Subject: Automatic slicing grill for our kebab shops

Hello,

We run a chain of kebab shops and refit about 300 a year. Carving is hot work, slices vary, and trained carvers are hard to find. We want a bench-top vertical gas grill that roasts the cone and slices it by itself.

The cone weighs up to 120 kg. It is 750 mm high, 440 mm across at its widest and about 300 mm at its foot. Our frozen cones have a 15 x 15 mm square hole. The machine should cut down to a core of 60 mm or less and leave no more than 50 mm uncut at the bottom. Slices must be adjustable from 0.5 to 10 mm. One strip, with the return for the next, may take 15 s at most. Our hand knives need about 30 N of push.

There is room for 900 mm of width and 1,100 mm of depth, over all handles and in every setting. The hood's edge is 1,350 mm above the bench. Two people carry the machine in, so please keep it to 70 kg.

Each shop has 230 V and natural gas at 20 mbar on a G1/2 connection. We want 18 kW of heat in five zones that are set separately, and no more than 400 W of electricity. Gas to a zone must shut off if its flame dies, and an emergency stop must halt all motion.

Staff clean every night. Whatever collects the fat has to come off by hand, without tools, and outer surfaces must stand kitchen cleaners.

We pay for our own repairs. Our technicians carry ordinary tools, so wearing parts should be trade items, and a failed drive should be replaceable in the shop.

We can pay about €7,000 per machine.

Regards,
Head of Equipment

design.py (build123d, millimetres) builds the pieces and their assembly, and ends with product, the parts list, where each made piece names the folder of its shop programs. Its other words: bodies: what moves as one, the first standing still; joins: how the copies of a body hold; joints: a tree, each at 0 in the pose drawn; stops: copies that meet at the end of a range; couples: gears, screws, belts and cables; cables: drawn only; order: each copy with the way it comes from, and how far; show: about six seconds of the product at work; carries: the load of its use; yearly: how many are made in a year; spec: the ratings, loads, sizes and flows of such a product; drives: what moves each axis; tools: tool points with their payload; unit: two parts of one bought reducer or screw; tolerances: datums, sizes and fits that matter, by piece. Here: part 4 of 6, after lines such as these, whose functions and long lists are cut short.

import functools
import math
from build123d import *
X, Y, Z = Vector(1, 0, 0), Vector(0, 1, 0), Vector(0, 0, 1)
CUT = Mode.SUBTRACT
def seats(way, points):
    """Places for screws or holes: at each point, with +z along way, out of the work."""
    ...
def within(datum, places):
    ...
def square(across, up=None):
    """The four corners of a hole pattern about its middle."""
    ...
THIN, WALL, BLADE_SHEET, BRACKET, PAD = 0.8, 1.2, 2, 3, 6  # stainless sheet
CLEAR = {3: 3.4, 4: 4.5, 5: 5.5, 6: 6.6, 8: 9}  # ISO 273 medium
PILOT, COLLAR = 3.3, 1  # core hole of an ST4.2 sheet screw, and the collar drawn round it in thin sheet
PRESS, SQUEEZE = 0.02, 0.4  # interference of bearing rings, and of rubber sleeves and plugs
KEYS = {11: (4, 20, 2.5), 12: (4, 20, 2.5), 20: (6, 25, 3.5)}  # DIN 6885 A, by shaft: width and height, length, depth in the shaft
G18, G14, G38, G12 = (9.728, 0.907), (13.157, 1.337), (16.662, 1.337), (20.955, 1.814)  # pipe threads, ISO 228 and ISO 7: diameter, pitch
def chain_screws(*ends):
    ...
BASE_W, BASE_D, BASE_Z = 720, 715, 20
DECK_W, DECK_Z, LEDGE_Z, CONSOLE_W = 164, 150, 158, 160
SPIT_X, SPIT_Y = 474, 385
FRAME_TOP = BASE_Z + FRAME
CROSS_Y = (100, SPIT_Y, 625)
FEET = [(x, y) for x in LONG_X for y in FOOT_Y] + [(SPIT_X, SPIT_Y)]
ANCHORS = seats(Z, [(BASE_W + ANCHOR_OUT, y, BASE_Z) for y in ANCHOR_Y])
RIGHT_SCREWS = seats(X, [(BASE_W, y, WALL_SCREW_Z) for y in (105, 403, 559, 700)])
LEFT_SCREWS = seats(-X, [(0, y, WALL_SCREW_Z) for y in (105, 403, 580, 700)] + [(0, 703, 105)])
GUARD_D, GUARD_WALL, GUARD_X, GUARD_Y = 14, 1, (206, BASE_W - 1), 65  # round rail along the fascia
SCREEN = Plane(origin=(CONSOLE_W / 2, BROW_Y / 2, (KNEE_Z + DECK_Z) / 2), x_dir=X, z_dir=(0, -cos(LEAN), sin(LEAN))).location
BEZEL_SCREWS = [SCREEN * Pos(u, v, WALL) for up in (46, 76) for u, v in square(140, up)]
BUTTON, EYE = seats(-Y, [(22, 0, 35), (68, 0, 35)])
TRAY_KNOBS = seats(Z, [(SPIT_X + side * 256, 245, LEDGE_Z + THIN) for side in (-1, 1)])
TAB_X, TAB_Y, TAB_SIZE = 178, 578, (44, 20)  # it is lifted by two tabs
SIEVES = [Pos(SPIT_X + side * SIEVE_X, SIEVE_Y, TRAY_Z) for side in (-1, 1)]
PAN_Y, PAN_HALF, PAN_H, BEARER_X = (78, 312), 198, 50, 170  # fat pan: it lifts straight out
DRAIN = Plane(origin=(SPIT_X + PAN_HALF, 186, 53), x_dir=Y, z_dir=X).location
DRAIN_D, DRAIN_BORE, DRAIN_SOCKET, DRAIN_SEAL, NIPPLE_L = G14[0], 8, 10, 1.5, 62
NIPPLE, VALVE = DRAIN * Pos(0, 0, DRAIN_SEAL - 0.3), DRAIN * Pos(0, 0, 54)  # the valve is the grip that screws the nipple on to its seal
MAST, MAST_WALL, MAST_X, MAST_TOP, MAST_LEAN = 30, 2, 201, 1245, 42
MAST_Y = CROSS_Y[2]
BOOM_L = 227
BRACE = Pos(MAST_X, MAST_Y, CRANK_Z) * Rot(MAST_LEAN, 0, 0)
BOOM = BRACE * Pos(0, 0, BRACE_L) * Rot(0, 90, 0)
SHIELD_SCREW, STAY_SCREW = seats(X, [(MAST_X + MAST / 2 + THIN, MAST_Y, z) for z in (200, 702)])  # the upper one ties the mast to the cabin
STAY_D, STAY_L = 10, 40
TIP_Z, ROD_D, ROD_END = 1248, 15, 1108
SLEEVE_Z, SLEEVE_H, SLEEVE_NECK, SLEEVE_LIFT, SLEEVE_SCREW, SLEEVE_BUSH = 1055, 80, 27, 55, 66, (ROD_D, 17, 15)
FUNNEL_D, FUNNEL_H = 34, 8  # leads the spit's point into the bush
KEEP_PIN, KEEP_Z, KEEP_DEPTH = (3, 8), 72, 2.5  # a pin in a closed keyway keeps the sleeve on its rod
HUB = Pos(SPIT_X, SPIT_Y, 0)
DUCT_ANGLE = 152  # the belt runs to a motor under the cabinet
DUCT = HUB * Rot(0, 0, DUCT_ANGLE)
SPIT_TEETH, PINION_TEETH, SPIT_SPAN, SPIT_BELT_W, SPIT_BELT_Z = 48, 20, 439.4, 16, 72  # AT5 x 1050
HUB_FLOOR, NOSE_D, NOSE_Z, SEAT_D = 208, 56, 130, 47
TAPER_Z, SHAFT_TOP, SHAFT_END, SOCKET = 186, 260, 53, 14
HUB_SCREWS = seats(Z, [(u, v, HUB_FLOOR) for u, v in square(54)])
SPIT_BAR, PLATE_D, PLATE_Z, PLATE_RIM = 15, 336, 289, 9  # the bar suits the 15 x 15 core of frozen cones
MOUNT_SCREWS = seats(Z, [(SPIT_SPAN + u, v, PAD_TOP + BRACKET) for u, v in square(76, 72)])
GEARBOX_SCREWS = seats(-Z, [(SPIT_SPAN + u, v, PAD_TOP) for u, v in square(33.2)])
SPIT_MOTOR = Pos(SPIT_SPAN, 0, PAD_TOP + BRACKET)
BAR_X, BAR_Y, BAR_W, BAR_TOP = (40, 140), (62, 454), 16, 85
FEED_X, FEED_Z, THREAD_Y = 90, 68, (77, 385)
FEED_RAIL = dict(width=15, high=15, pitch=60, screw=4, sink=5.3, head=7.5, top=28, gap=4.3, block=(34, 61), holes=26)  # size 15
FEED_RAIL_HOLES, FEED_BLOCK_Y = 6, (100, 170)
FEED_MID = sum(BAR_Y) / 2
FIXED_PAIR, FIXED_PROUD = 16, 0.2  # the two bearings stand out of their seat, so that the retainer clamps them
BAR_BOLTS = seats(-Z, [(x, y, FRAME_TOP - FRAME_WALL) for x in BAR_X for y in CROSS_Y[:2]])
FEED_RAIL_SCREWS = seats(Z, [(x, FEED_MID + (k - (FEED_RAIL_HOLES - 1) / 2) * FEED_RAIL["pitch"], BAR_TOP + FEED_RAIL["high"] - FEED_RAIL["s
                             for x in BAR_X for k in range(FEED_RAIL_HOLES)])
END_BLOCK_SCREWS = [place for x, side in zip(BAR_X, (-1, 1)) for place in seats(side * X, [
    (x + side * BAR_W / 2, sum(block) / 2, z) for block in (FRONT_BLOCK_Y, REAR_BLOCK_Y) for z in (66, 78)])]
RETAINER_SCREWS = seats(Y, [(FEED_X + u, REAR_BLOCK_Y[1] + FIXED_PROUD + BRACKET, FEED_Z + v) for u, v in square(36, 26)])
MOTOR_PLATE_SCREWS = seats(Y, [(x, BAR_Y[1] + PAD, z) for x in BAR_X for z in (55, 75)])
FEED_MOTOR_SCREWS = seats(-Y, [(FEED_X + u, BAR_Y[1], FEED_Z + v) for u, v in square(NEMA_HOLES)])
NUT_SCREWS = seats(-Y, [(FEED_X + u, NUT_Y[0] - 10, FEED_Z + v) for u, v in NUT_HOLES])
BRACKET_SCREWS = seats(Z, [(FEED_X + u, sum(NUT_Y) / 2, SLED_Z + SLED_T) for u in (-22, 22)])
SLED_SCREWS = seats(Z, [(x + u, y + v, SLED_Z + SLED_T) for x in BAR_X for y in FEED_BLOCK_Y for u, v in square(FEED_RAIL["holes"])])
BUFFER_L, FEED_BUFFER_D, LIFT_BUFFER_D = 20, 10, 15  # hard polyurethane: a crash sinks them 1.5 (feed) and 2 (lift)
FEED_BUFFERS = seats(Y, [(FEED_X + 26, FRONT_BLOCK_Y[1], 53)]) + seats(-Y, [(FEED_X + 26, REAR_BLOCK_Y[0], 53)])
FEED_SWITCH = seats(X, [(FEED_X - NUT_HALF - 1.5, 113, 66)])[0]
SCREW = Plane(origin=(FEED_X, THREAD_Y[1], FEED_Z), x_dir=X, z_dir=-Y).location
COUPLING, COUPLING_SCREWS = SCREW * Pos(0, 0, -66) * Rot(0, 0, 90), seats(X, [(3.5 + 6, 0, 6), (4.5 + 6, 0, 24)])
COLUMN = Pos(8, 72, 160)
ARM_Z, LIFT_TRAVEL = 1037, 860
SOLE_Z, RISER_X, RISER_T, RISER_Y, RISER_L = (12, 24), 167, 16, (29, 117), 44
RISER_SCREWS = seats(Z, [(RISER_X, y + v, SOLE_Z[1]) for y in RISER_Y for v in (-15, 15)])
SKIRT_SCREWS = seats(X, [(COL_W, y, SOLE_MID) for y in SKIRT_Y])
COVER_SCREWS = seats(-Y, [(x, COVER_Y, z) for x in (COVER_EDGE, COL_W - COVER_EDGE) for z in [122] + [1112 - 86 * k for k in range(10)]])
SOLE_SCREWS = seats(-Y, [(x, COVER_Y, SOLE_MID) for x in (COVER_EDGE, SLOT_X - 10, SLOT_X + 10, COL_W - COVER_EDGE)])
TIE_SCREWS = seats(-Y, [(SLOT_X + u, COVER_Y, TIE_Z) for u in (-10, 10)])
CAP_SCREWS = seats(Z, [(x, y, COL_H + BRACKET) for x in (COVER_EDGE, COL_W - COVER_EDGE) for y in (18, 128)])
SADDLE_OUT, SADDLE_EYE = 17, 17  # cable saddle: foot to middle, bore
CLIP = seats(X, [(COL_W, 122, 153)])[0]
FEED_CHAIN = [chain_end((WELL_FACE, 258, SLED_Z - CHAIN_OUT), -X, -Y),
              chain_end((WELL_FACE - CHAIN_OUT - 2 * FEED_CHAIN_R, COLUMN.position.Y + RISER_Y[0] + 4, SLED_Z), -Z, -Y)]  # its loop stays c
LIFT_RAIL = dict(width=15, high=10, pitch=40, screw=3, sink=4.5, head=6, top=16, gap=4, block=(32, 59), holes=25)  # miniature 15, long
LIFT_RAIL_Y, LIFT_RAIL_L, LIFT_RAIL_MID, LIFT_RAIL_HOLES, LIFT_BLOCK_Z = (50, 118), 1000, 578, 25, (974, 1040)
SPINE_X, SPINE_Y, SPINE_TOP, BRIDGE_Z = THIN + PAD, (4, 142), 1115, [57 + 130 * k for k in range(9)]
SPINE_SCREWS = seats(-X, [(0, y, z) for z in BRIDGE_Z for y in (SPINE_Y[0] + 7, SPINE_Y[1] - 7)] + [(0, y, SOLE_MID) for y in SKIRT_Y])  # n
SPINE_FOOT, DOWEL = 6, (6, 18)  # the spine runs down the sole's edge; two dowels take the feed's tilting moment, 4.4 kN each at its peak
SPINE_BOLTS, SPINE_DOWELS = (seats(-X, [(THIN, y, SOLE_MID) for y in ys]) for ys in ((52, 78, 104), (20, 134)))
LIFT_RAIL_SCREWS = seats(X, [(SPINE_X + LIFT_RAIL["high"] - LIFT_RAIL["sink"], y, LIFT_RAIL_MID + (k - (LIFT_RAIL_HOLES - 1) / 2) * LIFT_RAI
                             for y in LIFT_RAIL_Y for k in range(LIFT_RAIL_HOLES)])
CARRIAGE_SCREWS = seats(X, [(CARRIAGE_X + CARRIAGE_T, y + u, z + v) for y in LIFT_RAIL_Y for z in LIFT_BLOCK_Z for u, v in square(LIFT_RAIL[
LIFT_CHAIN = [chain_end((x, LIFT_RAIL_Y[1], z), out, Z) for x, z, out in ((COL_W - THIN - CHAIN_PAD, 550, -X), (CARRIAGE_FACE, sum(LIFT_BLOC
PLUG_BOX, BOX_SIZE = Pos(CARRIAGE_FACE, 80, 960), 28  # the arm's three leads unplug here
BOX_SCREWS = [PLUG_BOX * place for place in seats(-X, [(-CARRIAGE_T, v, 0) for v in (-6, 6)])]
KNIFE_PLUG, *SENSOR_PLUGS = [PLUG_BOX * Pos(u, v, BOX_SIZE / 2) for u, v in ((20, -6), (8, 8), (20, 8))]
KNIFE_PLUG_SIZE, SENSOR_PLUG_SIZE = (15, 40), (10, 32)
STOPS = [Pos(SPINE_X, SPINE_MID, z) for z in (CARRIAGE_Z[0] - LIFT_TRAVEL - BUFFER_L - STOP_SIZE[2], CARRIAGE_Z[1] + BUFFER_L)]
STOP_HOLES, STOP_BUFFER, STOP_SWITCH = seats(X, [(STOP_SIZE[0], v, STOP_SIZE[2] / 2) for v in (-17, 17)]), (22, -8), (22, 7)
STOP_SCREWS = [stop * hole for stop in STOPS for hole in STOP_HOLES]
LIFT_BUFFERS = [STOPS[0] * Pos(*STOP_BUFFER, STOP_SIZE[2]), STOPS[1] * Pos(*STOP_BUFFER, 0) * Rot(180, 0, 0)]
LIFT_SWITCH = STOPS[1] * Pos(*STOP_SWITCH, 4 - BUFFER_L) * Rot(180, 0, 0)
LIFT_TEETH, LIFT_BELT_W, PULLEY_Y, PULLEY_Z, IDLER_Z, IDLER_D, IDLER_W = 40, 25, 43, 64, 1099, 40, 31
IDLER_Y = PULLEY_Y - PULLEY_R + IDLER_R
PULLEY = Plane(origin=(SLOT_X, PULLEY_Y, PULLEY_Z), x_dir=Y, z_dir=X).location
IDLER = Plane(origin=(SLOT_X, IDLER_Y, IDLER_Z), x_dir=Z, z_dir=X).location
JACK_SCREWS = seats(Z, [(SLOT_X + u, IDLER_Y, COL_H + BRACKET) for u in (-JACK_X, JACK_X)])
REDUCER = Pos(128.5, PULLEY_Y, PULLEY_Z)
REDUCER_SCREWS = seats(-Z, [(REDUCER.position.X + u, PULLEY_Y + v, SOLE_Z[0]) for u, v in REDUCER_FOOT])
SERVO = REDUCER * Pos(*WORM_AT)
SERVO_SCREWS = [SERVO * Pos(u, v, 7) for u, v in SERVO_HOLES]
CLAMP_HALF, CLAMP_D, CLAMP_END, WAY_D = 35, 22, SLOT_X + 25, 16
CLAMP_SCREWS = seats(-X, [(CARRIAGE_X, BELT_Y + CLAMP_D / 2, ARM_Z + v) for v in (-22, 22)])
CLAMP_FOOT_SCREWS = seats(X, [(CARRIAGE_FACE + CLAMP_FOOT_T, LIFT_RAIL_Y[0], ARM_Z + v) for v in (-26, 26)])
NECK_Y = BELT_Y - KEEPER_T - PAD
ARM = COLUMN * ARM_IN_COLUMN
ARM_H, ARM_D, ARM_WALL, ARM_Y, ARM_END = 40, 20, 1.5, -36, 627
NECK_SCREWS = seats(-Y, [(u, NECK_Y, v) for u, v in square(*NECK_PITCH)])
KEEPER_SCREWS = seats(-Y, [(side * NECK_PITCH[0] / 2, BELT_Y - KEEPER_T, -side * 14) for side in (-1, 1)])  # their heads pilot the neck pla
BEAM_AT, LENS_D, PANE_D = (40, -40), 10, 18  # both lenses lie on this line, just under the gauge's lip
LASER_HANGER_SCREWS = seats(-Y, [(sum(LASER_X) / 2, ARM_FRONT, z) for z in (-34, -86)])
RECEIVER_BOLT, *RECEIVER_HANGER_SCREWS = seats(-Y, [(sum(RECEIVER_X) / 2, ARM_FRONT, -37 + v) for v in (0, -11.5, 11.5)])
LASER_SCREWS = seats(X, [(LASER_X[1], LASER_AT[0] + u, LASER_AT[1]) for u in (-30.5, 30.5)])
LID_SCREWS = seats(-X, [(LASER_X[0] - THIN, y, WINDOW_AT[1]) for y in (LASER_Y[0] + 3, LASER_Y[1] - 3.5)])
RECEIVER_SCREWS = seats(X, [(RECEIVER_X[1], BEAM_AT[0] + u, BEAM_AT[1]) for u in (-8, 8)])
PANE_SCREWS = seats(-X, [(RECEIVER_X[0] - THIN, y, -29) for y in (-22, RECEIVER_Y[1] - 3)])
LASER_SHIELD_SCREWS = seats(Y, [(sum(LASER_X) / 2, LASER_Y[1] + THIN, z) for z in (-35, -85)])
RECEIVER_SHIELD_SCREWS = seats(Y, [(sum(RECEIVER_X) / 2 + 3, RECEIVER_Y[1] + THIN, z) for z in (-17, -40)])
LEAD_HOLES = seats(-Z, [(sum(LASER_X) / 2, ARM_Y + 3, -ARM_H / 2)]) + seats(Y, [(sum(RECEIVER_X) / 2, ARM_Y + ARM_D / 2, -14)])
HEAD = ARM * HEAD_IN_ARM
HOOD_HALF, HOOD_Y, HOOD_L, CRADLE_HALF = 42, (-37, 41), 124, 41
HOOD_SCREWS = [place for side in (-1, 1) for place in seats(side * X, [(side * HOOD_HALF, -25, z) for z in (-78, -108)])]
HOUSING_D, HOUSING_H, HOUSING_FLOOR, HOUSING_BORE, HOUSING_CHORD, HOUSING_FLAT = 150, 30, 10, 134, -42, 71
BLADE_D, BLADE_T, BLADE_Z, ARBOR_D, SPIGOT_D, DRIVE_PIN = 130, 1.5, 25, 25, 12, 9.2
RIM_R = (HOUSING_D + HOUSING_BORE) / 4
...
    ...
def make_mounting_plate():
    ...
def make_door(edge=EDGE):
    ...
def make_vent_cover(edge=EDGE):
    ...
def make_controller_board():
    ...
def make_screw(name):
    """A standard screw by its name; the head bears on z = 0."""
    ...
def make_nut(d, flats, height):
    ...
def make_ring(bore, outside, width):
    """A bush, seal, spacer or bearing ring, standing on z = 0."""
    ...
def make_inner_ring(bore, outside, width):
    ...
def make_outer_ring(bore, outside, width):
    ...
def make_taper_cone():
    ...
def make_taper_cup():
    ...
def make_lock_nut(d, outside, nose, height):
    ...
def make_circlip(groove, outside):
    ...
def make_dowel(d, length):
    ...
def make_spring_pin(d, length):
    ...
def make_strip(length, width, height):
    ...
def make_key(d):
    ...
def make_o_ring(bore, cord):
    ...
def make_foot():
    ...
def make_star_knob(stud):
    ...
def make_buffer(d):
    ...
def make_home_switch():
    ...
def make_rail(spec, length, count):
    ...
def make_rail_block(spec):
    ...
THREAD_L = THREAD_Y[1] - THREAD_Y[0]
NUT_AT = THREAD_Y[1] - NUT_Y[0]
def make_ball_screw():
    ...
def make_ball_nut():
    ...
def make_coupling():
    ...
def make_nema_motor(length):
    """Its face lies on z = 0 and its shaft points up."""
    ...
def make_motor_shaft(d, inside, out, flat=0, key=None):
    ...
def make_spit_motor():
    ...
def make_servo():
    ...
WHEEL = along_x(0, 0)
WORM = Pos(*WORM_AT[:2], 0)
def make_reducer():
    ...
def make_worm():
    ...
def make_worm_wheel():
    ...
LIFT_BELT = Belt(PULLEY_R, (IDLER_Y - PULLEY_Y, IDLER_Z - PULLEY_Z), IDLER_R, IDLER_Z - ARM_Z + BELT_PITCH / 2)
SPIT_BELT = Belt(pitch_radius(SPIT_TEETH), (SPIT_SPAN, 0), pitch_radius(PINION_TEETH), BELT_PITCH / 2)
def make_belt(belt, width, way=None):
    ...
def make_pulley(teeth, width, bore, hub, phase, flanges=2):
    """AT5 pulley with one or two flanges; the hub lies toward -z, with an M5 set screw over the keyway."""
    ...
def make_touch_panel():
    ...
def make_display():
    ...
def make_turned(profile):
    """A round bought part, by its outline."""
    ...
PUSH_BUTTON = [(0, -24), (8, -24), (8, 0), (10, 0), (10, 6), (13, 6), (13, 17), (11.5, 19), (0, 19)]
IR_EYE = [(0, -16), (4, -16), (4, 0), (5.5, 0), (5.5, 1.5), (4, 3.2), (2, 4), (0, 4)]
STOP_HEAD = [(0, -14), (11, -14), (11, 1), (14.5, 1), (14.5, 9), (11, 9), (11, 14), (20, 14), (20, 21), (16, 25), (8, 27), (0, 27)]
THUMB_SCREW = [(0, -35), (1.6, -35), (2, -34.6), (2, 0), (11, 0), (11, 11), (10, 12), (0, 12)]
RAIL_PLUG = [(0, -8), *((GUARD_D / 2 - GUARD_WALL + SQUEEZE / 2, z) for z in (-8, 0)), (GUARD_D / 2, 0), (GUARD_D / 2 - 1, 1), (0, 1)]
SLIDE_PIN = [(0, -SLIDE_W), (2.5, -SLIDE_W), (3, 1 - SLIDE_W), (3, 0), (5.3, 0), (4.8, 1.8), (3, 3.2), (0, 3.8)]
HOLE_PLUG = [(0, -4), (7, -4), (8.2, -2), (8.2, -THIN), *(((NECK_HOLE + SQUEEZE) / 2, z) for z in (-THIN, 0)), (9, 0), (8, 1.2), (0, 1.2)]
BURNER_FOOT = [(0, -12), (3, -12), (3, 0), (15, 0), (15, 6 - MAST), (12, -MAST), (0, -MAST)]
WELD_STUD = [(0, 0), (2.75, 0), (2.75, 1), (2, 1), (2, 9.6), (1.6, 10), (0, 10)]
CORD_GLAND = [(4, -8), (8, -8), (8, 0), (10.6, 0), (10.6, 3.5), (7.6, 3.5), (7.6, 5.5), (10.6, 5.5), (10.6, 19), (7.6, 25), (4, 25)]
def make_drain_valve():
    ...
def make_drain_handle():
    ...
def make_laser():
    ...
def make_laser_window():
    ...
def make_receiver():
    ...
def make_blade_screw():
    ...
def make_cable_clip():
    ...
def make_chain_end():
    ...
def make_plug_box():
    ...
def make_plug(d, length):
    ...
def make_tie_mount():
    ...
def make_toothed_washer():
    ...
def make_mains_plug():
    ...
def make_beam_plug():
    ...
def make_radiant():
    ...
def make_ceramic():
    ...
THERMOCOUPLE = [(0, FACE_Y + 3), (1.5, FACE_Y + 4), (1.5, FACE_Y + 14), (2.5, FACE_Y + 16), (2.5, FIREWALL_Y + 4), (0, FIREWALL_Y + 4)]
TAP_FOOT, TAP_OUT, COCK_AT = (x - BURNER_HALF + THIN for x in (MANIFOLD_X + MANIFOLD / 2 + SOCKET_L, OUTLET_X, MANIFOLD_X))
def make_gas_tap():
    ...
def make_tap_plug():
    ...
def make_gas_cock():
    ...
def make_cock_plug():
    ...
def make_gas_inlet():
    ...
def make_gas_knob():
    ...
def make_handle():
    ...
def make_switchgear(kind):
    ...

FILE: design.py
def make_fan():
    with BuildPart() as fan:
        pad(Location(), 60, 60, 4, 15)
        rod(57, 0, 15, mode=CUT)
        rod(26, 2, 15)
        for angle in (0, 90):
            with Locations(Pos(0, 0, 14) * Rot(0, 0, angle)):
                Box(59, 3, 2)
        with Locations((0, 0, 7)), PolarLocations(19.5, 7):
            Box(15, 12, 1, rotation=(35, 0, 0))
        holes([Pos(u, v, 15) for u, v in square(50)], PILOT, 15)
    return fan.part


def make_legend_plate():
    with BuildPart() as plate:
        pad(Location(), 42, 64, 3, 1)
        rod(22.3, 0, 1, mode=CUT)
    return plate.part


def make_contact_block(width, depth):
    with BuildPart() as block:
        pad(Pos(0, 0, -THIN), width, 42, 3, -depth)
        rod(22, -15, 0, mode=CUT)
    return block.part


def make_switch_front():
    with BuildPart() as front:
        pad(Location(), 52, 52, 3, 7)
        rod(22, -14, 0)
    return front.part


def make_switch_grip():
    with BuildPart() as grip:
        rod(28, 7, 12)
        pad(Pos(-5, 0, 12), 42, 11, 4, 15)
    return grip.part


def make_lock():
    with BuildPart() as lock:
        turned([(6.1, DOOR_X - THIN + 0.2), (9.5, DOOR_X - THIN + 0.2), (9.5, 0), (16, 0), (14, 6), (10, 7.9), (6.1, 7.9)])
    return lock.part


def make_lock_plug():
    with BuildPart() as lock:
        turned([(2, DOOR_X - THIN), (6, DOOR_X - THIN), (6, 8), (10, 8), (10, 24), (0, 24), (0, -2), (2, -2)])
        pad(Pos(0, -9, 10), 8, 22, 3, 14)
        slab((-0.8, 0.8), (-4, 4), (14, 24), CUT)
    return lock.part


def make_lock_cam():
    with BuildPart() as cam:
        pad(Pos(11, 0, DOOR_X - THIN), 38, 16, 5, -2)
        chamfer(cam.edges().group_by(Axis.Z)[-1], 4, 1.4, reference=cam.faces().sort_by(Axis.Z)[-1])  # rides on to the cabinet's lip, and draws the door on to its gasket
        rod(CLEAR[4], -20, 0, mode=CUT)
    return cam.part


def make_hinge_pin():
    with BuildPart() as leaf:
        rod(10, -30, 0)
        rod(5, 0, 20)
        slab((0, 22), (-5, -2), (-30, 0))
    return leaf.part


def make_hinge_eye():
    with BuildPart() as leaf:
        rod(10, 0, 30)
        slab((-3, 4), (-5, -2), (0, 30))
        rod(5.1, 0, 21, mode=CUT)
    return leaf.part


# ======== Where the copies stand

FLIP = Rot(180, 0, 0)
SHEET_SCREW = "TAPPING 4.2x9.5"
SLEEVE_AT = HUB * Pos(0, 0, SLEEVE_Z)
SPIT_PULLEY = HUB * Pos(0, 0, SPIT_BELT_Z)  # its screw looks out of the duct
PINION = DUCT * Pos(SPIT_SPAN, 0, SPIT_BELT_Z)
KNIFE_MOTOR = HEAD * Pos(0, 0, -BRACKET)
FEED_MOTOR = SCREW * Pos(0, 0, THREAD_Y[1] - BAR_Y[1] - PAD)
FEED_RAILS = [Plane(origin=(x, FEED_MID, BAR_TOP), x_dir=Y, z_dir=Z).location for x in BAR_X]
LIFT_RAILS = [COLUMN * Plane(origin=(SPINE_X, y, LIFT_RAIL_MID), x_dir=Z, z_dir=X).location for y in LIFT_RAIL_Y]
IDLER_BEARINGS = [COLUMN * IDLER * Pos(0, 0, z) for z in (-IDLER_W / 2, IDLER_W / 2 - 8)]
FIXED_BEARINGS = [SCREW * Pos(0, 0, z) for z in (-FIXED_PAIR / 2, -FIXED_PAIR)]
SLIDES = [Pos(SPIT_X + side * SLIDE_X, 0, 0) for side in (-1, 1)]
RADIANTS = [BURNER * Pos(0, 0, z) for z in RADIANT_Z]
STRIP_Y = FACE_Y + THIN
SADDLE = COLUMN * Plane(origin=CLIP.position - X * (THIN + SADDLE_OUT), x_dir=X, z_dir=Z).location
WELL_PAD = FEED_CHAIN[0] * Pos(0, 0, -WALL)
TIE_MOUNTS = [CABINET * Plane(origin=foot - wall * SADDLE_OUT, x_dir=wall, z_dir=Z).location for foot, wall in (
    (Vector(24, CAB_D - THIN, 200), Y), (Vector(DOOR_X + THIN, 222, 350), -X))]
EARTH_SEATS = [CABINET * EARTH * Pos(0, 0, -THIN) * FLIP, CABINET * DOOR_EARTH * Pos(0, 0, 1)]
CABLE_BUSHES = (within(ARM, seats(Y, [(0, y, 0) for y in (NECK_Y, ARM_Y + ARM_D / 2 - ARM_WALL)]))
                + [HEAD * mouth * Pos(0, 0, -BRACKET) for mouth in CRADLE_WAYS])
FRONT_RAIL = along_x(GUARD_Y, DECK_Z + GUARD_D / 2)
MAINS_PLUG = Pos(90, 0, 0) * along_x(828, 18.5)


def set_screw(pulley, width, d, length):
    """It bears on the key."""
    return pulley * seats(X, [(d / 2 + KEYS[d][0] - KEYS[d][2] + length, 0, -width / 2 - 7)])[0]


PINION_KEY, LIFT_KEY = key_seat(PINION, SPIT_BELT_W, 12), key_seat(COLUMN * PULLEY, LIFT_BELT_W, 11)
PINION_SHAFT = DUCT * SPIT_MOTOR * FLIP
# Set screws, and the machine screws of column, arm and drives, go in with medium thread lock.
SCREWS = {
    "Anchor bolt": ("ISO4017 M6x20", ANCHORS),
    "Right wall screw": (SHEET_SCREW, RIGHT_SCREWS),
    "Deck screw": (SHEET_SCREW, LEFT_SCREWS),
    "Bezel screw": ("ISO7380 M3x6", BEZEL_SCREWS),
    "Shield screw": (SHEET_SCREW, [SHIELD_SCREW]),
    "Stay screw": ("ISO7380 M5x50", [STAY_SCREW]),
    "Hub screw": ("ISO4762 M6x35", within(HUB, HUB_SCREWS)),
    "Mount screw, thread lock": ("ISO7380 M5x8", within(DUCT, MOUNT_SCREWS)),
    "Gearbox screw, thread lock": ("ISO7380 M5x10", within(DUCT, GEARBOX_SCREWS)),
    "Spit pulley screw": ("ISO4026 M5x6", [set_screw(SPIT_PULLEY, SPIT_BELT_W, 20, 6)]),
    "Pinion screw": ("ISO4026 M5x6", [set_screw(PINION, SPIT_BELT_W, 12, 6)]),
    "Clamp stud": ("ROD M6x35", [SLEEVE_AT * SLEEVE_CLAMP * Pos(0, 0, 35 + (ROD_D - SLEEVE_NECK) / 2)]),
    "Bar bolt": ("ISO4762 M6x10", BAR_BOLTS),
    "Feed rail screw": ("ISO4762 M4x16", FEED_RAIL_SCREWS),
    "End block screw": ("ISO4762 M5x25", END_BLOCK_SCREWS),
    "Retainer screw": ("ISO4762 M4x10", RETAINER_SCREWS),
    "Motor plate screw": ("ISO4762 M5x16", MOTOR_PLATE_SCREWS),
    "Coupling screw": ("ISO4026 M4x6", within(COUPLING, COUPLING_SCREWS)),
    "Feed motor screw": ("ISO7380 M4x12", FEED_MOTOR_SCREWS),
    "Ball nut screw": ("ISO4762 M5x20", NUT_SCREWS),
    "Bracket screw": ("ISO4762 M5x20", BRACKET_SCREWS),
    "Sled screw": ("ISO4762 M4x14", SLED_SCREWS),
    "Riser screw": ("ISO4762 M8x70", within(COLUMN, RISER_SCREWS)),
    "Skirt screw, thread lock": ("ISO7380 M4x8", within(COLUMN, SKIRT_SCREWS)),
    "Sole screw, thread lock": ("ISO7380 M4x8", within(COLUMN, SOLE_SCREWS)),
    "Cover screw": (SHEET_SCREW, within(COLUMN, COVER_SCREWS)),
    "Tie screw, thread lock": ("ISO7380 M4x6", within(COLUMN, TIE_SCREWS)),
    "Cap screw": (SHEET_SCREW, within(COLUMN, CAP_SCREWS)),
    "Clip screw": ("ISO7380 M4x6", [COLUMN * CLIP]),
    "Chain screw": ("ISO10642 M4x10", chain_screws(*FEED_CHAIN, COLUMN * LIFT_CHAIN[1])),
    "Chain pad screw": ("ISO10642 M4x8", chain_screws(COLUMN * LIFT_CHAIN[0])),
    "Plug box screw": ("ISO7380 M4x16", within(COLUMN, BOX_SCREWS)),
    "Spine bolt": ("ISO10642 M5x20", within(COLUMN, SPINE_BOLTS)),
    "Spine screw, thread lock": ("ISO7380 M4x6", within(COLUMN, SPINE_SCREWS)),

    "Lift rail screw": ("ISO4762 M3x10", within(COLUMN, LIFT_RAIL_SCREWS)),
    "Stop screw": ("ISO4762 M5x35", within(COLUMN, STOP_SCREWS)),
    "Reducer screw": ("ISO4762 M5x20", within(COLUMN, REDUCER_SCREWS)),
    "Servo screw": ("ISO4762 M4x14", within(COLUMN, SERVO_SCREWS)),
    "Lift pulley screw": ("ISO4026 M5x6", [set_screw(COLUMN * PULLEY, LIFT_BELT_W, 11, 6)]),
    "Tension screw": ("ISO7380 M5x40", within(COLUMN, JACK_SCREWS)),
    "Carriage screw": ("ISO4762 M3x16", within(COLUMN, CARRIAGE_SCREWS)),
    "Clamp screw": ("ISO4762 M6x25", within(COLUMN, CLAMP_SCREWS + CLAMP_FOOT_SCREWS)),
    "Keeper screw": ("ISO4762 M4x14", within(ARM, KEEPER_SCREWS)),
    "Neck screw": ("ISO10642 M5x20", within(ARM, NECK_SCREWS)),
    "Hanger screw, thread lock": ("ISO7380 M4x8", within(ARM, LASER_HANGER_SCREWS + RECEIVER_HANGER_SCREWS)),
    "Laser screw": ("ISO7380 M3x8", within(ARM, LASER_SCREWS)),
    "Laser lid screw": ("ISO7380 M3x6", within(ARM, LID_SCREWS + LASER_SHIELD_SCREWS)),
    "Receiver screw": ("ISO7380 M3x8", within(ARM, RECEIVER_SCREWS)),
    "Receiver bolt": ("ISO4017 M6x12", [ARM * RECEIVER_BOLT]),
    "Receiver window screw": ("ISO7380 M3x6", within(ARM, PANE_SCREWS)),
    "Receiver shield screw": ("ISO7380 M3x6", within(ARM, RECEIVER_SHIELD_SCREWS)),
    "Knife motor screw": ("ISO4762 M4x20", within(HEAD, KNIFE_SCREWS)),
    "Motor cover screw": ("ISO7380 M3x5", within(HEAD, HOOD_SCREWS)),
    "Arbor screw": ("ISO4026 M4x8", [HEAD * ARBOR_SCREW]),
    "Beam bolt, thread lock": ("ISO4762 M6x16", BEAM_BOLTS),
    "Burner screw": (SHEET_SCREW, within(BURNER, BURNER_SCREWS)),
    "Burner foot screw": ("ISO7380 M6x10", [BURNER * foot * Pos(0, 0, WALL) for foot in BURNER_FEET]),
    "Radiant screw": ("ISO7380 M5x6", within(BURNER, RADIANT_SCREWS)),
    "Firewall screw": (SHEET_SCREW, within(BURNER, FIREWALL_TOP_SCREWS + FIREWALL_FOOT_SCREWS)),
    "Back screw": (SHEET_SCREW, within(BURNER, BACK_SCREWS)),
    "Handle screw": ("ISO7380 M5x12", within(BURNER, HANDLE_SCREWS)),
    "Pivot screw": ("ISO7380 M6x10", [BURNER * shutter * Pos(0, 0, SHUTTER_TOP + PIVOT_BUSH[2]) for shutter in SHUTTERS]),
    "Cabinet lid screw": (SHEET_SCREW, within(CABINET, CAB_LID_SCREWS)),
    "Cabinet foot screw": (SHEET_SCREW, within(CABINET, CAB_FOOT_SCREWS)),
    "Fan screw": (SHEET_SCREW, within(CABINET, FAN_SCREWS)),
    "Spacer screw": ("ISO7380 M3x5", within(CABINET, SPACER_SCREWS)),
    "Board screw": ("ISO7380 M3x6", within(CABINET, BOARD_SCREWS)),
    "Switchgear screw": (SHEET_SCREW, within(CABINET, GEAR_SCREWS)),
    "Earth stud": ("ISO7380 M4x12", [CABINET * EARTH]),
    "Cam screw": ("ISO7380 M4x8", [CABINET * LOCK * Pos(0, 0, DOOR_X - THIN - 2) * FLIP]),
}


def many(part, places):
    return [place * part for place in places]


def screws(name):
    return many(make_screw(SCREWS[name][0]), SCREWS[name][1])


if __name__ == "__main__":
    assembly = Compound(children=[
        Pos() * make_left_tube(),  # Left frame tube-1
        Pos() * make_right_tube(),  # Right frame tube-1
        *many(make_cross_tube(), [Pos(0, y, BASE_Z) for y in CROSS_Y]),  # Cross tube
        *many(make_pan_bearer(), [Pos(SPIT_X + side * BEARER_X, 0, FRAME_TOP) for side in (-1, 1)]),  # Pan bearer
        *many(make_anchor_lug(), [Pos(anchor.position) for anchor in ANCHORS]),  # Anchor lug
        *many(make_nut(8, 13, 6.8), [Pos(x, y, BASE_Z) * FLIP for x, y in FEET]),  # Foot nut
        *many(make_foot(), [Pos(x, y, 0) for x, y in FEET]),  # Foot
        Pos() * make_right_wall(),  # Right wall-1
        Pos() * make_inner_wall(),  # Inner wall-1
        Pos() * make_back_wall(),  # Back wall-1
        Pos() * make_fascia(),  # Fascia-1
        FRONT_RAIL * make_front_rail(),  # Front rail-1
        *many(make_turned(RAIL_PLUG), [FRONT_RAIL * Pos(0, 0, GUARD_X[0]) * FLIP, FRONT_RAIL * Pos(0, 0, GUARD_X[1])]),  # Rail plug
        Pos() * make_deck(),  # Deck-1
        Pos() * make_rear_deck(),  # Rear deck-1
        Pos() * make_deck_strap(),  # Deck strap-1
        Pos() * make_console(),  # Console-1
        SCREEN * make_bezel(),  # Bezel-1
        SCREEN * make_touch_panel(),  # Touch panel-1
        SCREEN * make_display(),  # Display-1
        BUTTON * make_turned(PUSH_BUTTON),  # Console button-1
        BUTTON * Pos(0, 0, -WALL) * FLIP * make_nut(16, 19, 3),  # Button nut-1
        EYE * make_turned(IR_EYE),  # Infrared receiver-1
        EYE * Pos(0, 0, -WALL) * FLIP * make_nut(8, 11, 3),  # Infrared nut-1
        Pos(TRAY_KNOBS[1].position - THIN * Z) * make_knob_block(),  # Knob block-1
        *many(make_nut(6, 10, 5.2), [TRAY_KNOBS[0] * Pos(0, 0, -THIN - WALL) * FLIP, SLIDE_KNOB]),  # Knob nut
        Pos() * make_front_tray(),  # Front tray-1
        *many(make_sieve(), SIEVES),  # Sieve
        Pos() * make_rear_tray(),  # Rear tray-1
        *many(make_tray_tab(), [Pos(SPIT_X + side * TAB_X, TAB_Y, LEDGE_Z + THIN) for side in (-1, 1)]),  # Tray tab
        HUB * make_tray_collar(),  # Tray collar-1
        *many(make_star_knob(12), TRAY_KNOBS),  # Tray knob
        Pos() * make_fat_pan(),  # Fat pan-1
        DRAIN * make_ring(DRAIN_D, 18, DRAIN_SOCKET),  # Drain socket-1
        DRAIN * make_ring(DRAIN_BORE, 11.4, DRAIN_SEAL),  # Drain seal-1
        NIPPLE * make_ring(DRAIN_BORE, DRAIN_D, NIPPLE_L),  # Drain nipple-1
        VALVE * make_drain_valve(),  # Drain valve-1
        VALVE * make_drain_handle(),  # Drain handle-1

        Pos(MAST_X, MAST_Y, 0) * make_mast_post(),  # Mast post-1
        BRACE * make_mast_brace(),  # Mast brace-1
        BOOM * make_mast_boom(),  # Mast boom-1
        BOOM * Pos(0, 0, BOOM_L) * make_mast_cap(),  # Mast cap-1
        HUB * Pos(0, 0, TIP_Z) * make_mast_tip(),  # Mast tip-1
        HUB * Pos(0, 0, ROD_END) * make_top_rod(),  # Top rod-1
        SLEEVE_AT * make_holder_sleeve(),  # Holder sleeve-1
        SLEEVE_AT * Pos(0, 0, FUNNEL_H) * make_ring(*SLEEVE_BUSH),  # Holder bush-1
        SLEEVE_AT * SLEEVE_PIN * FLIP * make_spring_pin(*KEEP_PIN),  # Holder pin-1
        SCREWS["Clamp stud"][1][0] * Rot(0, 0, 45) * make_mast_cap(),  # Clamp grip-1
        Pos() * make_heat_shield(),  # Heat shield-1
        STAY_SCREW * Pos(0, 0, -THIN - MAST_WALL) * FLIP * make_ring(5.3, STAY_D, STAY_L),  # Stay sleeve-1
        STAY_SCREW * Pos(0, 0, -2 * THIN - MAST_WALL - STAY_L) * FLIP * make_nut(5, 8, 4.7),  # Stay nut-1

        DUCT * make_belt_duct(),  # Belt duct-1
        HUB * make_hub_post(),  # Hub post-1
        HUB * make_post_plate(),  # Post plate-1
        DUCT * make_motor_pad(),  # Motor pad-1
        DUCT * make_motor_mount(),  # Motor mount-1
        DUCT * SPIT_MOTOR * make_spit_motor(),  # Spit motor-1
        PINION_SHAFT * make_motor_shaft(12, 24, 42, key=PINION_SHAFT.inverse() * PINION_KEY),  # Spit motor shaft-1
        *many(make_key(12), [PINION_KEY, LIFT_KEY]),  # Pulley key
        HUB * HUB_KEY * make_key(20),  # Hub key-1
        PINION * make_pulley(PINION_TEETH, SPIT_BELT_W, 12, 26, SPIT_BELT.phase(1), flanges=1),  # Spit pinion-1
        SPIT_PULLEY * make_pulley(SPIT_TEETH, SPIT_BELT_W, 20, 38, SPIT_BELT.phase(0) + DUCT_ANGLE),  # Spit pulley-1
        DUCT * Pos(0, 0, SPIT_BELT_Z) * make_belt(SPIT_BELT, SPIT_BELT_W),  # Spit belt-1
        HUB * make_hub_housing(),  # Hub housing-1
        HUB * Pos(0, 0, TAPER_Z) * make_taper_cup(),  # Taper bearing cup-1
        HUB * Pos(0, 0, TAPER_Z) * make_taper_cone(),  # Taper bearing cone-1
        HUB * Pos(0, 0, NOSE_Z) * make_outer_ring(25, SEAT_D, 12),  # Hub bearing outer-1
        HUB * Pos(0, 0, NOSE_Z) * make_inner_ring(25, SEAT_D, 12),  # Hub bearing inner-1
        HUB * Pos(0, 0, TAPER_Z + 16) * make_ring(32, SEAT_D, 6),  # Hub seal-1
        HUB * Pos(0, 0, NOSE_Z) * FLIP * make_lock_nut(25, 39, 32, 10.5),  # Hub lock nut-1
        HUB * make_hub_shaft(),  # Hub shaft-1
        HUB * make_hub_cap(),  # Hub cap-1
        HUB * Pos(0, 0, CAP_RING_Z) * make_o_ring(RING_GROOVE[0], 2),  # Cap ring-1
        HUB * make_spit(),  # Spit-1
        HUB * make_plate_boss(),  # Plate boss-1
        HUB * make_plate_backing(),  # Plate backing-1
        HUB * Pos(0, 0, PLATE_Z) * make_meat_plate(),  # Meat plate-1

        Pos() * make_left_feed_bar(),  # Left feed bar-1
        Pos() * make_right_feed_bar(),  # Right feed bar-1
        *many(make_rail(FEED_RAIL, BAR_Y[1] - BAR_Y[0], FEED_RAIL_HOLES), FEED_RAILS),  # Feed rail
        *many(make_rail_block(FEED_RAIL), [rail * Pos(y - FEED_MID, 0, 0) for rail in FEED_RAILS for y in FEED_BLOCK_Y]),  # Feed block
        Pos() * make_floating_block(),  # Floating bearing housing-1
        Pos() * make_fixed_block(),  # Fixed bearing housing-1
        Pos() * make_bearing_retainer(),  # Bearing retainer-1
        *many(make_outer_ring(12, FIXED_SEAT, 8), FIXED_BEARINGS),  # Fixed bearing outer
        *many(make_inner_ring(12, FIXED_SEAT, 8), FIXED_BEARINGS),  # Fixed bearing inner
        SCREW * Pos(0, 0, THREAD_L) * make_outer_ring(10, FLOATING_SEAT, 8),  # Floating bearing outer-1
        SCREW * Pos(0, 0, THREAD_L) * make_inner_ring(10, FLOATING_SEAT, 8),  # Floating bearing inner-1
        SCREW * Pos(0, 0, THREAD_L + 8) * make_circlip(9.6, 13.2),  # Feed circlip-1
        SCREW * Pos(0, 0, -FIXED_PAIR) * FLIP * make_lock_nut(12, 21, 17, 7.6),  # Feed lock nut-1
        SCREW * make_ball_screw(),  # Ball screw-1
        SCREW * Pos(0, 0, NUT_AT) * make_ball_nut(),  # Ball nut-1
        COUPLING * make_coupling(),  # Coupling-1
        Pos() * make_feed_motor_plate(),  # Feed motor plate-1
        FEED_MOTOR * make_nema_motor(56),  # Feed motor-1
        FEED_MOTOR * Rot(0, 0, 90) * make_motor_shaft(8, 29, 21, 14),  # Feed motor shaft-1
        Pos() * make_nut_bracket(),  # Nut bracket-1
        Pos() * make_feed_sled(),  # Feed sled-1
        *many(make_chain_end(), FEED_CHAIN),  # Feed chain end
        *many(make_chain_pad(), [WELL_PAD, COLUMN * LIFT_CHAIN[0]]),  # Chain pad
        *many(make_buffer(FEED_BUFFER_D), FEED_BUFFERS),  # Buffer
        *many(make_buffer(LIFT_BUFFER_D), within(COLUMN, LIFT_BUFFERS)),  # Lift buffer
        *many(make_home_switch(), [FEED_SWITCH, COLUMN * LIFT_SWITCH]),  # Home switch
        *many(make_nut(8, 11, 3), [FEED_SWITCH * Pos(0, 0, BAR_X[0] - BAR_W / 2 - FEED_SWITCH.position.X) * FLIP, COLUMN * STOPS[1] * Pos(*STOP_SWITCH, 0) * FLIP]),  # Switch nut
        *many(make_riser(), [COLUMN * Pos(RISER_X, y, SOLE_Z[0]) for y in RISER_Y]),  # Riser

        COLUMN * make_column_sole(),  # Column sole-1
        COLUMN * make_left_column_wall(),  # Left column wall-1
        COLUMN * make_right_column_wall(),  # Right column wall-1
        COLUMN * make_left_cover(),  # Left column cover-1
        COLUMN * make_right_cover(),  # Right column cover-1
        COLUMN * make_cover_tie(),  # Cover tie-1
        COLUMN * make_column_cap(),  # Column cap-1
        COLUMN * make_spine(),  # Spine-1
        *many(make_dowel(*DOWEL), [COLUMN * place * FLIP for place in SPINE_DOWELS]),  # Spine dowel
        *many(make_stop_block(), within(COLUMN, STOPS)),  # Stop block
        *many(make_rail(LIFT_RAIL, LIFT_RAIL_L, LIFT_RAIL_HOLES), LIFT_RAILS),  # Lift rail
        *many(make_rail_block(LIFT_RAIL), [rail * Pos(z - LIFT_RAIL_MID, 0, 0) for rail in LIFT_RAILS for z in LIFT_BLOCK_Z]),  # Lift block
        SADDLE * make_cable_clip(),  # Cable clip-1
        *many(make_chain_end(), within(COLUMN, LIFT_CHAIN)),  # Lift chain end
        COLUMN * PLUG_BOX * make_plug_box(),  # Plug box-1
        COLUMN * KNIFE_PLUG * make_plug(*KNIFE_PLUG_SIZE),  # Knife plug-1
        *many(make_plug(*SENSOR_PLUG_SIZE), within(COLUMN, SENSOR_PLUGS)),  # Sensor plug
        COLUMN * REDUCER * make_reducer(),  # Lift reducer-1
        COLUMN * REDUCER * WORM * make_worm(),  # Reducer worm-1
        COLUMN * REDUCER * WHEEL * make_worm_wheel(),  # Reducer wheel-1
        COLUMN * SERVO * make_servo(),  # Lift motor-1
        COLUMN * SERVO * FLIP * make_motor_shaft(11, 29, 28),  # Lift motor shaft-1
        COLUMN * PULLEY * make_pulley(LIFT_TEETH, LIFT_BELT_W, 11, 28, LIFT_BELT.phase(0)),  # Lift pulley-1
        COLUMN * PULLEY * make_belt(LIFT_BELT, LIFT_BELT_W, ARM_Z - PULLEY_Z),  # Lift belt-1
        COLUMN * IDLER * make_idler(),  # Idler-1
        COLUMN * IDLER * make_idler_axle(),  # Idler axle-1
        *many(make_outer_ring(12, IDLER_SEAT + PRESS, 8), IDLER_BEARINGS),  # Idler bearing outer
        *many(make_inner_ring(12, IDLER_SEAT + PRESS, 8), IDLER_BEARINGS),  # Idler bearing inner
        *many(make_circlip(11.5, 15.4), [COLUMN * IDLER * Pos(0, 0, z) for z in (-IDLER_W / 2 - 1, IDLER_W / 2)]),  # Idler circlip
        *many(make_nut(5, 8, 2.7), [COLUMN * Pos(screw.position.X, IDLER_Y, IDLER_Z + AXLE_HALF[2][0]) for screw in JACK_SCREWS]),  # Tension nut
        COLUMN * make_lift_carriage(),  # Lift carriage-1
        COLUMN * make_belt_clamp(),  # Belt clamp-1

        ARM * make_belt_keeper(),  # Belt keeper-1
        ARM * make_neck_plate(),  # Neck plate-1
        ARM * make_neck_tube(),  # Neck tube-1
        ARM * make_inner_arm(),  # Inner arm-1
        ARM * make_outer_arm(),  # Outer arm-1
        *many(make_tube_cap(), [ARM * along_x(ARM_Y, 0) * Pos(0, 0, x) for x in (ARM_START - WALL, ARM_END)]
              + [slide * facing(-Y, [(0, SLIDE_Y[0], SLIDE_Z)])[0] for slide in SLIDES]),  # Tube cap
        *many(make_ring(WAY_D - 2, WAY_D + SQUEEZE, PAD), CABLE_BUSHES),  # Cable bush
        *many(make_ring(4, 7 + SQUEEZE, 10), [ARM * hole * Pos(0, 0, -ARM_WALL) for hole in LEAD_HOLES]),  # Lead bush
        ARM * make_laser_hanger(),  # Laser hanger-1
        ARM * make_receiver_hanger(),  # Receiver hanger-1
        ARM * make_laser_housing(),  # Laser housing-1
        ARM * make_laser_lid(),  # Laser lid-1
        ARM * LASER_PORT[0] * make_laser_window(),  # Laser window-1
        ARM * make_laser(),  # Laser sensor-1
        ARM * make_laser_shield(),  # Laser shield-1
        ARM * make_receiver_housing(),  # Receiver housing-1
        ARM * make_receiver_lid(),  # Receiver lid-1
        ARM * PANE * make_turned([(0, 0), (PANE_D / 2, 0), (PANE_D / 2, 2), (0, 2)]),  # Receiver window-1
        ARM * make_receiver(),  # Laser receiver-1
        ARM * make_receiver_shield(),  # Receiver shield-1
        HEAD * make_cradle(),  # Motor cradle-1
        *many(make_cradle_cheek(), [HEAD * Pos(x, 0, 0) for x in (0, BRACKET - 2 * CRADLE_HALF)]),  # Cradle cheek
        HEAD * make_motor_cover(),  # Motor cover-1
        KNIFE_MOTOR * make_nema_motor(80),  # Knife motor-1
        KNIFE_MOTOR * Rot(0, 0, 90) * make_motor_shaft(8, 29, 21, 14),  # Knife motor shaft-1
        HEAD * make_arbor(),  # Arbor-1
        HEAD * Pos(DRIVE_PIN, 0, BLADE_Z - 6.6) * make_dowel(3, 8),  # Drive pin-1
        HEAD * make_blade_housing(),  # Blade housing-1
        HEAD * make_deflector(),  # Slice deflector-1
        HEAD * Pos(0, 0, 3) * make_ring(ARBOR_D, SEAL_SEAT, 7),  # Arbor seal-1
        HEAD * Pos(0, 0, BLADE_Z) * make_blade(),  # Blade-1
        HEAD * Pos(0, 0, BLADE_Z + BLADE_T) * make_blade_screw(),  # Blade screw-1
        HEAD * make_gauge(),  # Slice gauge-1
        *many(make_gauge_screw(), within(HEAD, GAUGE_SCREWS)),  # Gauge screw
        HEAD * make_blade_guard(),  # Blade guard-1
        HEAD * Pos(0, RIM_R, HOUSING_H + BLADE_SHEET) * make_nut(4, 7, 3.2),  # Guard nut-1
        HEAD * GUARD_SCREW * make_turned(THUMB_SCREW),  # Guard screw-1
        *many(make_dowel(3, 10), [HEAD * pin * Pos(0, 0, -8) for pin in GUARD_PINS]),  # Guard pin

        SLIDES[0] * make_left_rail(),  # Left slide tube-1
        SLIDES[1] * make_right_rail(),  # Right slide tube-1
        SLIDES[0] * along_x(SLIDE_PIN_Y, SLIDE_Z) * Pos(0, 0, -SLIDE_W / 2) * make_dowel(6, SLIDE_W),  # Slide dowel-1
        SLIDES[1] * along_x(SLIDE_PIN_Y, SLIDE_Z) * Pos(0, 0, SLIDE_W / 2) * make_turned(SLIDE_PIN),  # Slide pin-1
        SLIDE_KNOB * Pos(0, 0, 25 - (SLIDE_W - SLIDE_BAR_T) / 2) * make_star_knob(25),  # Slide knob-1
        *many(make_slide_bar(), SLIDES),  # Slide bar
        *many(make_strip(*GLIDE), within(SLIDES[0], TOP_GLIDES) + within(SLIDES[1], TOP_GLIDES + SIDE_GLIDES)),  # Glide strip
        Pos() * make_cross_beam(),  # Cross beam-1
        Pos() * make_inlet_fork(),  # Inlet fork-1
        *many(make_beam_backing(), SLIDES),  # Beam backing
        *many(make_beam_plug(), [facing(side * X, [(SPIT_X + side * BEAM_HALF, sum(BEAM_Y) / 2, sum(BEAM_Z) / 2)])[0] for side in (-1, 1)]),  # Beam plug
        *many(make_burner_bearer(), [Pos(SPIT_X + side * BEARER_HALF, 0, 0) for side in (-1, 1)]),  # Burner bearer
        BURNER * make_left_burner_side(),  # Left burner side-1

        BURNER * make_right_burner_side(),  # Right burner side-1
        BURNER * make_burner_floor(),  # Burner floor-1
        *many(make_turned(BURNER_FOOT), within(BURNER, BURNER_FEET)),  # Burner foot
        BURNER * SIDE_PLUG * make_turned(HOLE_PLUG),  # Hole plug-1
        BURNER * make_burner_lid(),  # Burner lid-1
        BURNER * make_burner_back(),  # Burner back-1
        *many(make_divider(), [radiant * Pos(0, STRIP_Y, RADIANT_PITCH / 2) for radiant in RADIANTS[:-1]]),  # Divider
        *many(make_end_strip(), [RADIANTS[k] * Pos(0, STRIP_Y, side * (RADIANT_PITCH - DIVIDER_H + END_STRIP_H) / 2) for k, side in ((0, -1), (-1, 1))]),  # End strip
        BURNER * make_firewall(),  # Firewall-1
        *many(make_radiant(), RADIANTS),  # Radiant
        *many(make_ceramic(), RADIANTS),  # Ceramic plate
        *many(make_turned(THERMOCOUPLE), [radiant * along_y(*PROBE_AT) for radiant in RADIANTS]),  # Thermocouple
        *many(make_nut(5, 8, 2.7), [radiant * along_y(*PROBE_AT) * Pos(0, 0, 110) * FLIP for radiant in RADIANTS]),  # Thermocouple nut
        BURNER * Pos(MANIFOLD_X, TAP_Y, 0) * make_manifold(),  # Manifold-1
        BURNER * Pos(MANIFOLD_X, TAP_Y, MANIFOLD_Z[1]) * make_manifold_cap(),  # Manifold cap-1
        BURNER * Pos(MANIFOLD_X, TAP_Y, MANIFOLD_Z[0]) * make_manifold_inlet(),  # Manifold inlet-1
        *many(make_ring(G18[0], 15, SOCKET_L - THREAD_SPARE), [BURNER * tap * Pos(0, 0, TAP_FOOT - SOCKET_L) for tap in TAPS[1:]]),  # Tap socket
        *many(make_gas_tap(), within(BURNER, TAPS[1:])),  # Gas tap
        *many(make_tap_plug(), within(BURNER, TAPS[1:])),  # Tap plug
        BURNER * TAPS[0] * make_gas_cock(),  # Gas cock-1
        BURNER * TAPS[0] * make_cock_plug(),  # Cock plug-1
        BURNER * Pos(MANIFOLD_X, TAP_Y, 0) * make_gas_inlet(),  # Gas inlet-1
        *many(make_nut(14, 18, 3), [BURNER * tap * Pos(0, 0, THIN) for tap in TAPS]),  # Tap nut
        *many(make_gas_knob(), within(BURNER, TAPS)),  # Gas knob
        BURNER * pipe_place(0) * make_gas_pipe(0),  # Gas pipe A-1
        BURNER * pipe_place(1) * make_gas_pipe(1),  # Gas pipe B-1
        BURNER * pipe_place(2) * make_gas_pipe(2),  # Gas pipe C-1
        BURNER * pipe_place(3) * make_gas_pipe(3),  # Gas pipe D-1
        BURNER * pipe_place(4) * make_gas_pipe(4),  # Gas pipe E-1
        BURNER * HANDLE * make_handle(),  # Pull handle-1
        BURNER * HANDLE * make_handle_backing(),  # Handle backing-1
        *many(make_shutter_tube(), within(BURNER, SHUTTERS)),  # Shutter tube
        *many(make_shutter(), within(BURNER, SHUTTERS)),  # Shutter
        *many(make_shutter_pin(), [BURNER * shutter * end for shutter in SHUTTERS for end in (Pos(0, 0, WALL), Pos(0, 0, SHUTTER_TOP) * FLIP)]),  # Shutter pin
        *many(make_ring(*PIVOT_BUSH), [BURNER * shutter * Pos(0, 0, SHUTTER_TOP) for shutter in SHUTTERS]),  # Pivot bush
        *many(make_star_knob(12), [BURNER * shutter * FLIP for shutter in SHUTTERS]),  # Shutter knob

        CABINET * make_cabinet(),  # Cabinet-1
        CABINET * make_cabinet_lid(),  # Cabinet lid-1
        CABINET * make_cabinet_floor(),  # Cabinet floor-1
        CABINET * make_mounting_plate(),  # Mounting plate-1
        CABINET * make_door(),  # Cabinet door-1
        *many(make_strip(GASKET[2], *GASKET[:2]), [CABINET * Plane(origin=(DOOR_X + THIN, y, (DOOR_TOP - DOOR_DROP) / 2), x_dir=Z, z_dir=X).location for y in (CAB_LIP / 2, CAB_D - CAB_LIP / 2)]),  # Door gasket
        CABINET * make_vent_cover(),  # Vent cover-1
        *many(make_hinge_pin(), within(CABINET, HINGES)),  # Hinge pin leaf
        *many(make_hinge_eye(), within(CABINET, HINGES)),  # Hinge eye leaf
        CABINET * LOCK * make_lock(),  # Door lock-1
        CABINET * LOCK * make_lock_plug(),  # Lock plug-1
        CABINET * LOCK * Pos(0, 0, -THIN) * FLIP * make_nut(19, 22, 3),  # Lock nut-1
        CABINET * LOCK * make_lock_cam(),  # Lock cam-1
        CABINET * MAIN_SWITCH * make_switch_front(),  # Main switch front-1
        CABINET * MAIN_SWITCH * make_switch_grip(),  # Main switch grip-1
        CABINET * MAIN_SWITCH * make_contact_block(42, 52),  # Main switch-1
        CABINET * STOP_BUTTON * make_legend_plate(),  # Stop plate-1
        CABINET * STOP_BUTTON * make_turned(STOP_HEAD),  # Emergency stop-1
        CABINET * STOP_BUTTON * make_contact_block(30, 44),  # Stop contacts-1
        CABINET * GLAND * make_turned(CORD_GLAND),  # Cord gland-1
        CABINET * GLAND * Pos(0, 0, -THIN) * FLIP * make_nut(16, 20, 4),  # Gland nut-1
        CABINET * DOOR_EARTH * make_turned(WELD_STUD),  # Door earth stud-1
        *many(make_nut(4, 7, 3.2), [seat * Pos(0, 0, 0.5) for seat in EARTH_SEATS]),  # Earth nut
        *many(make_toothed_washer(), EARTH_SEATS),  # Toothed washer
        *many(make_tie_mount(), TIE_MOUNTS),  # Cable tie
        MAINS_PLUG * make_mains_plug(),  # Mains plug-1
        CABINET * facing(Y, [(FAN_AT[0], THIN, FAN_AT[1])])[0] * make_fan(),  # Fan-1
        *many(make_nut(3, 5.5, BOARD_OFF), [CABINET * BOARD * Pos(u, v, -BOARD_OFF) for u, v in BOARD_HOLES]),  # Board spacer
        CABINET * BOARD * make_controller_board(),  # Controller board-1
        CABINET * SUPPLY * make_switchgear("supply"),  # Power supply-1
        CABINET * LOGIC * make_switchgear("logic"),  # Logic supply-1
        CABINET * BREAKER * make_switchgear("breaker"),  # Circuit breaker-1
        CABINET * RELAY * make_switchgear("relay"),  # Safety relay-1
        CABINET * CONTACTOR * make_switchgear("contactor"),  # Contactor-1
        *many(make_switchgear("driver"), within(CABINET, DRIVERS[0:3:2])),  # Stepper driver
        CABINET * DRIVERS[1] * make_switchgear("driver"),  # Servo driver-1
        CABINET * DRIVERS[3] * make_switchgear("driver"),  # Knife driver-1

        *screws("Anchor bolt"),  # Anchor bolt
        *screws("Right wall screw"),  # Right wall screw
        *screws("Deck screw"),  # Deck screw
        *screws("Bezel screw"),  # Bezel screw
        *screws("Shield screw"),  # Shield screw
        *screws("Stay screw"),  # Stay screw
        *screws("Hub screw"),  # Hub screw
        *screws("Mount screw, thread lock"),  # Mount screw, thread lock
        *screws("Gearbox screw, thread lock"),  # Gearbox screw, thread lock
        *screws("Spit pulley screw"),  # Spit pulley screw
        *screws("Pinion screw"),  # Pinion screw
        *screws("Clamp stud"),  # Clamp stud
        *screws("Bar bolt"),  # Bar bolt
        *screws("Feed rail screw"),  # Feed rail screw
        *screws("End block screw"),  # End block screw
        *screws("Retainer screw"),  # Retainer screw
        *screws("Motor plate screw"),  # Motor plate screw
        *screws("Coupling screw"),  # Coupling screw
        *screws("Feed motor screw"),  # Feed motor screw
        *screws("Ball nut screw"),  # Ball nut screw
        *screws("Bracket screw"),  # Bracket screw
        *screws("Sled screw"),  # Sled screw
        *screws("Riser screw"),  # Riser screw
        *screws("Skirt screw, thread lock"),  # Skirt screw, thread lock
        *screws("Sole screw, thread lock"),  # Sole screw, thread lock
        *screws("Cover screw"),  # Cover screw
        *screws("Tie screw, thread lock"),  # Tie screw, thread lock
        *screws("Cap screw"),  # Cap screw
        *screws("Clip screw"),  # Clip screw
        *screws("Chain screw"),  # Chain screw
        *screws("Chain pad screw"),  # Chain pad screw
        *screws("Plug box screw"),  # Plug box screw
        *screws("Spine bolt"),  # Spine bolt
        *screws("Spine screw, thread lock"),  # Spine screw, thread lock
        *screws("Lift rail screw"),  # Lift rail screw
        *screws("Stop screw"),  # Stop screw
        *screws("Reducer screw"),  # Reducer screw
        *screws("Servo screw"),  # Servo screw
        *screws("Lift pulley screw"),  # Lift pulley screw
        *screws("Tension screw"),  # Tension screw
        *screws("Carriage screw"),  # Carriage screw
        *screws("Clamp screw"),  # Clamp screw
        *screws("Keeper screw"),  # Keeper screw
        *screws("Neck screw"),  # Neck screw
        *screws("Hanger screw, thread lock"),  # Hanger screw, thread lock
        *screws("Laser screw"),  # Laser screw
        *screws("Laser lid screw"),  # Laser lid screw
        *screws("Receiver screw"),  # Receiver screw
        *screws("Receiver bolt"),  # Receiver bolt
        *screws("Receiver window screw"),  # Receiver window screw
        *screws("Receiver shield screw"),  # Receiver shield screw
        *screws("Knife motor screw"),  # Knife motor screw
        *screws("Motor cover screw"),  # Motor cover screw
        *screws("Arbor screw"),  # Arbor screw
        *screws("Beam bolt, thread lock"),  # Beam bolt, thread lock
        *screws("Burner screw"),  # Burner screw
        *screws("Burner foot screw"),  # Burner foot screw
        *screws("Radiant screw"),  # Radiant screw
        *screws("Firewall screw"),  # Firewall screw
        *screws("Back screw"),  # Back screw
        *screws("Handle screw"),  # Handle screw
        *screws("Pivot screw"),  # Pivot screw
        *screws("Cabinet lid screw"),  # Cabinet lid screw
        *screws("Cabinet foot screw"),  # Cabinet foot screw
        *screws("Fan screw"),  # Fan screw
        *screws("Spacer screw"),  # Spacer screw
        *screws("Board screw"),  # Board screw
        *screws("Switchgear screw"),  # Switchgear screw
        *screws("Earth stud"),  # Earth stud
        *screws("Cam screw"),  # Cam screw
    ])


# ======== The product

COUNTS = {name: len(places) for name, (_, places) in SCREWS.items()} | {
    "Cross tube": 3, "Foot": 5, "Foot nut": 5, "Feed block": 4, "Lift block": 4, "Divider": 4, "Board spacer": 4, "Tap nut": 6, "Glide strip": 6, "Cable bush": 4,
    **dict.fromkeys(("Radiant", "Ceramic plate", "Thermocouple", "Thermocouple nut", "Gas tap", "Tap plug", "Tap socket"), 5), "Gas knob": 6,
    **dict.fromkeys(("Pan bearer", "Anchor lug", "Tray knob", "Feed rail", "Fixed bearing outer", "Fixed bearing inner", "Riser", "Stop block", "Lift rail",
                     "Idler bearing outer", "Idler bearing inner", "Idler circlip", "Gauge screw", "Guard pin", "Slide bar", "Beam plug",
                     "Burner bearer", "End strip", "Hinge pin leaf", "Hinge eye leaf", "Stepper driver", "Cradle cheek", "Rail plug", "Lead bush", "Tension nut",
                     "Pulley key", "Beam backing", "Sieve", "Tray tab", "Chain pad", "Lift buffer", "Feed chain end", "Lift chain end", "Sensor plug", "Spine dowel", "Burner foot", "Door gasket"), 2)}
PIPES = [f"Gas pipe {letter}" for letter in "ABCDE"]


def copies(*names):
    """All copies of each piece; a name that ends in its number stands for that one copy."""
    return [copy for name in names for copy in ([name] if name[-1].isdigit() else [f"{name}-{k + 1}" for k in range(COUNTS.get(name, 1))])]


def xyz(vector):
    return [round(n, 4) for n in vector]


def made(material, finish, *names):
    return {name: {"folder": name.lower().replace(" ", "_"), "material": material, "finish": finish} for name in names}


def bought(what, material, finish, grams, threads=()):
    return {"bought": what, "material": material, "finish": finish, "grams": grams} | ({"threads": list(threads)} if threads else {})
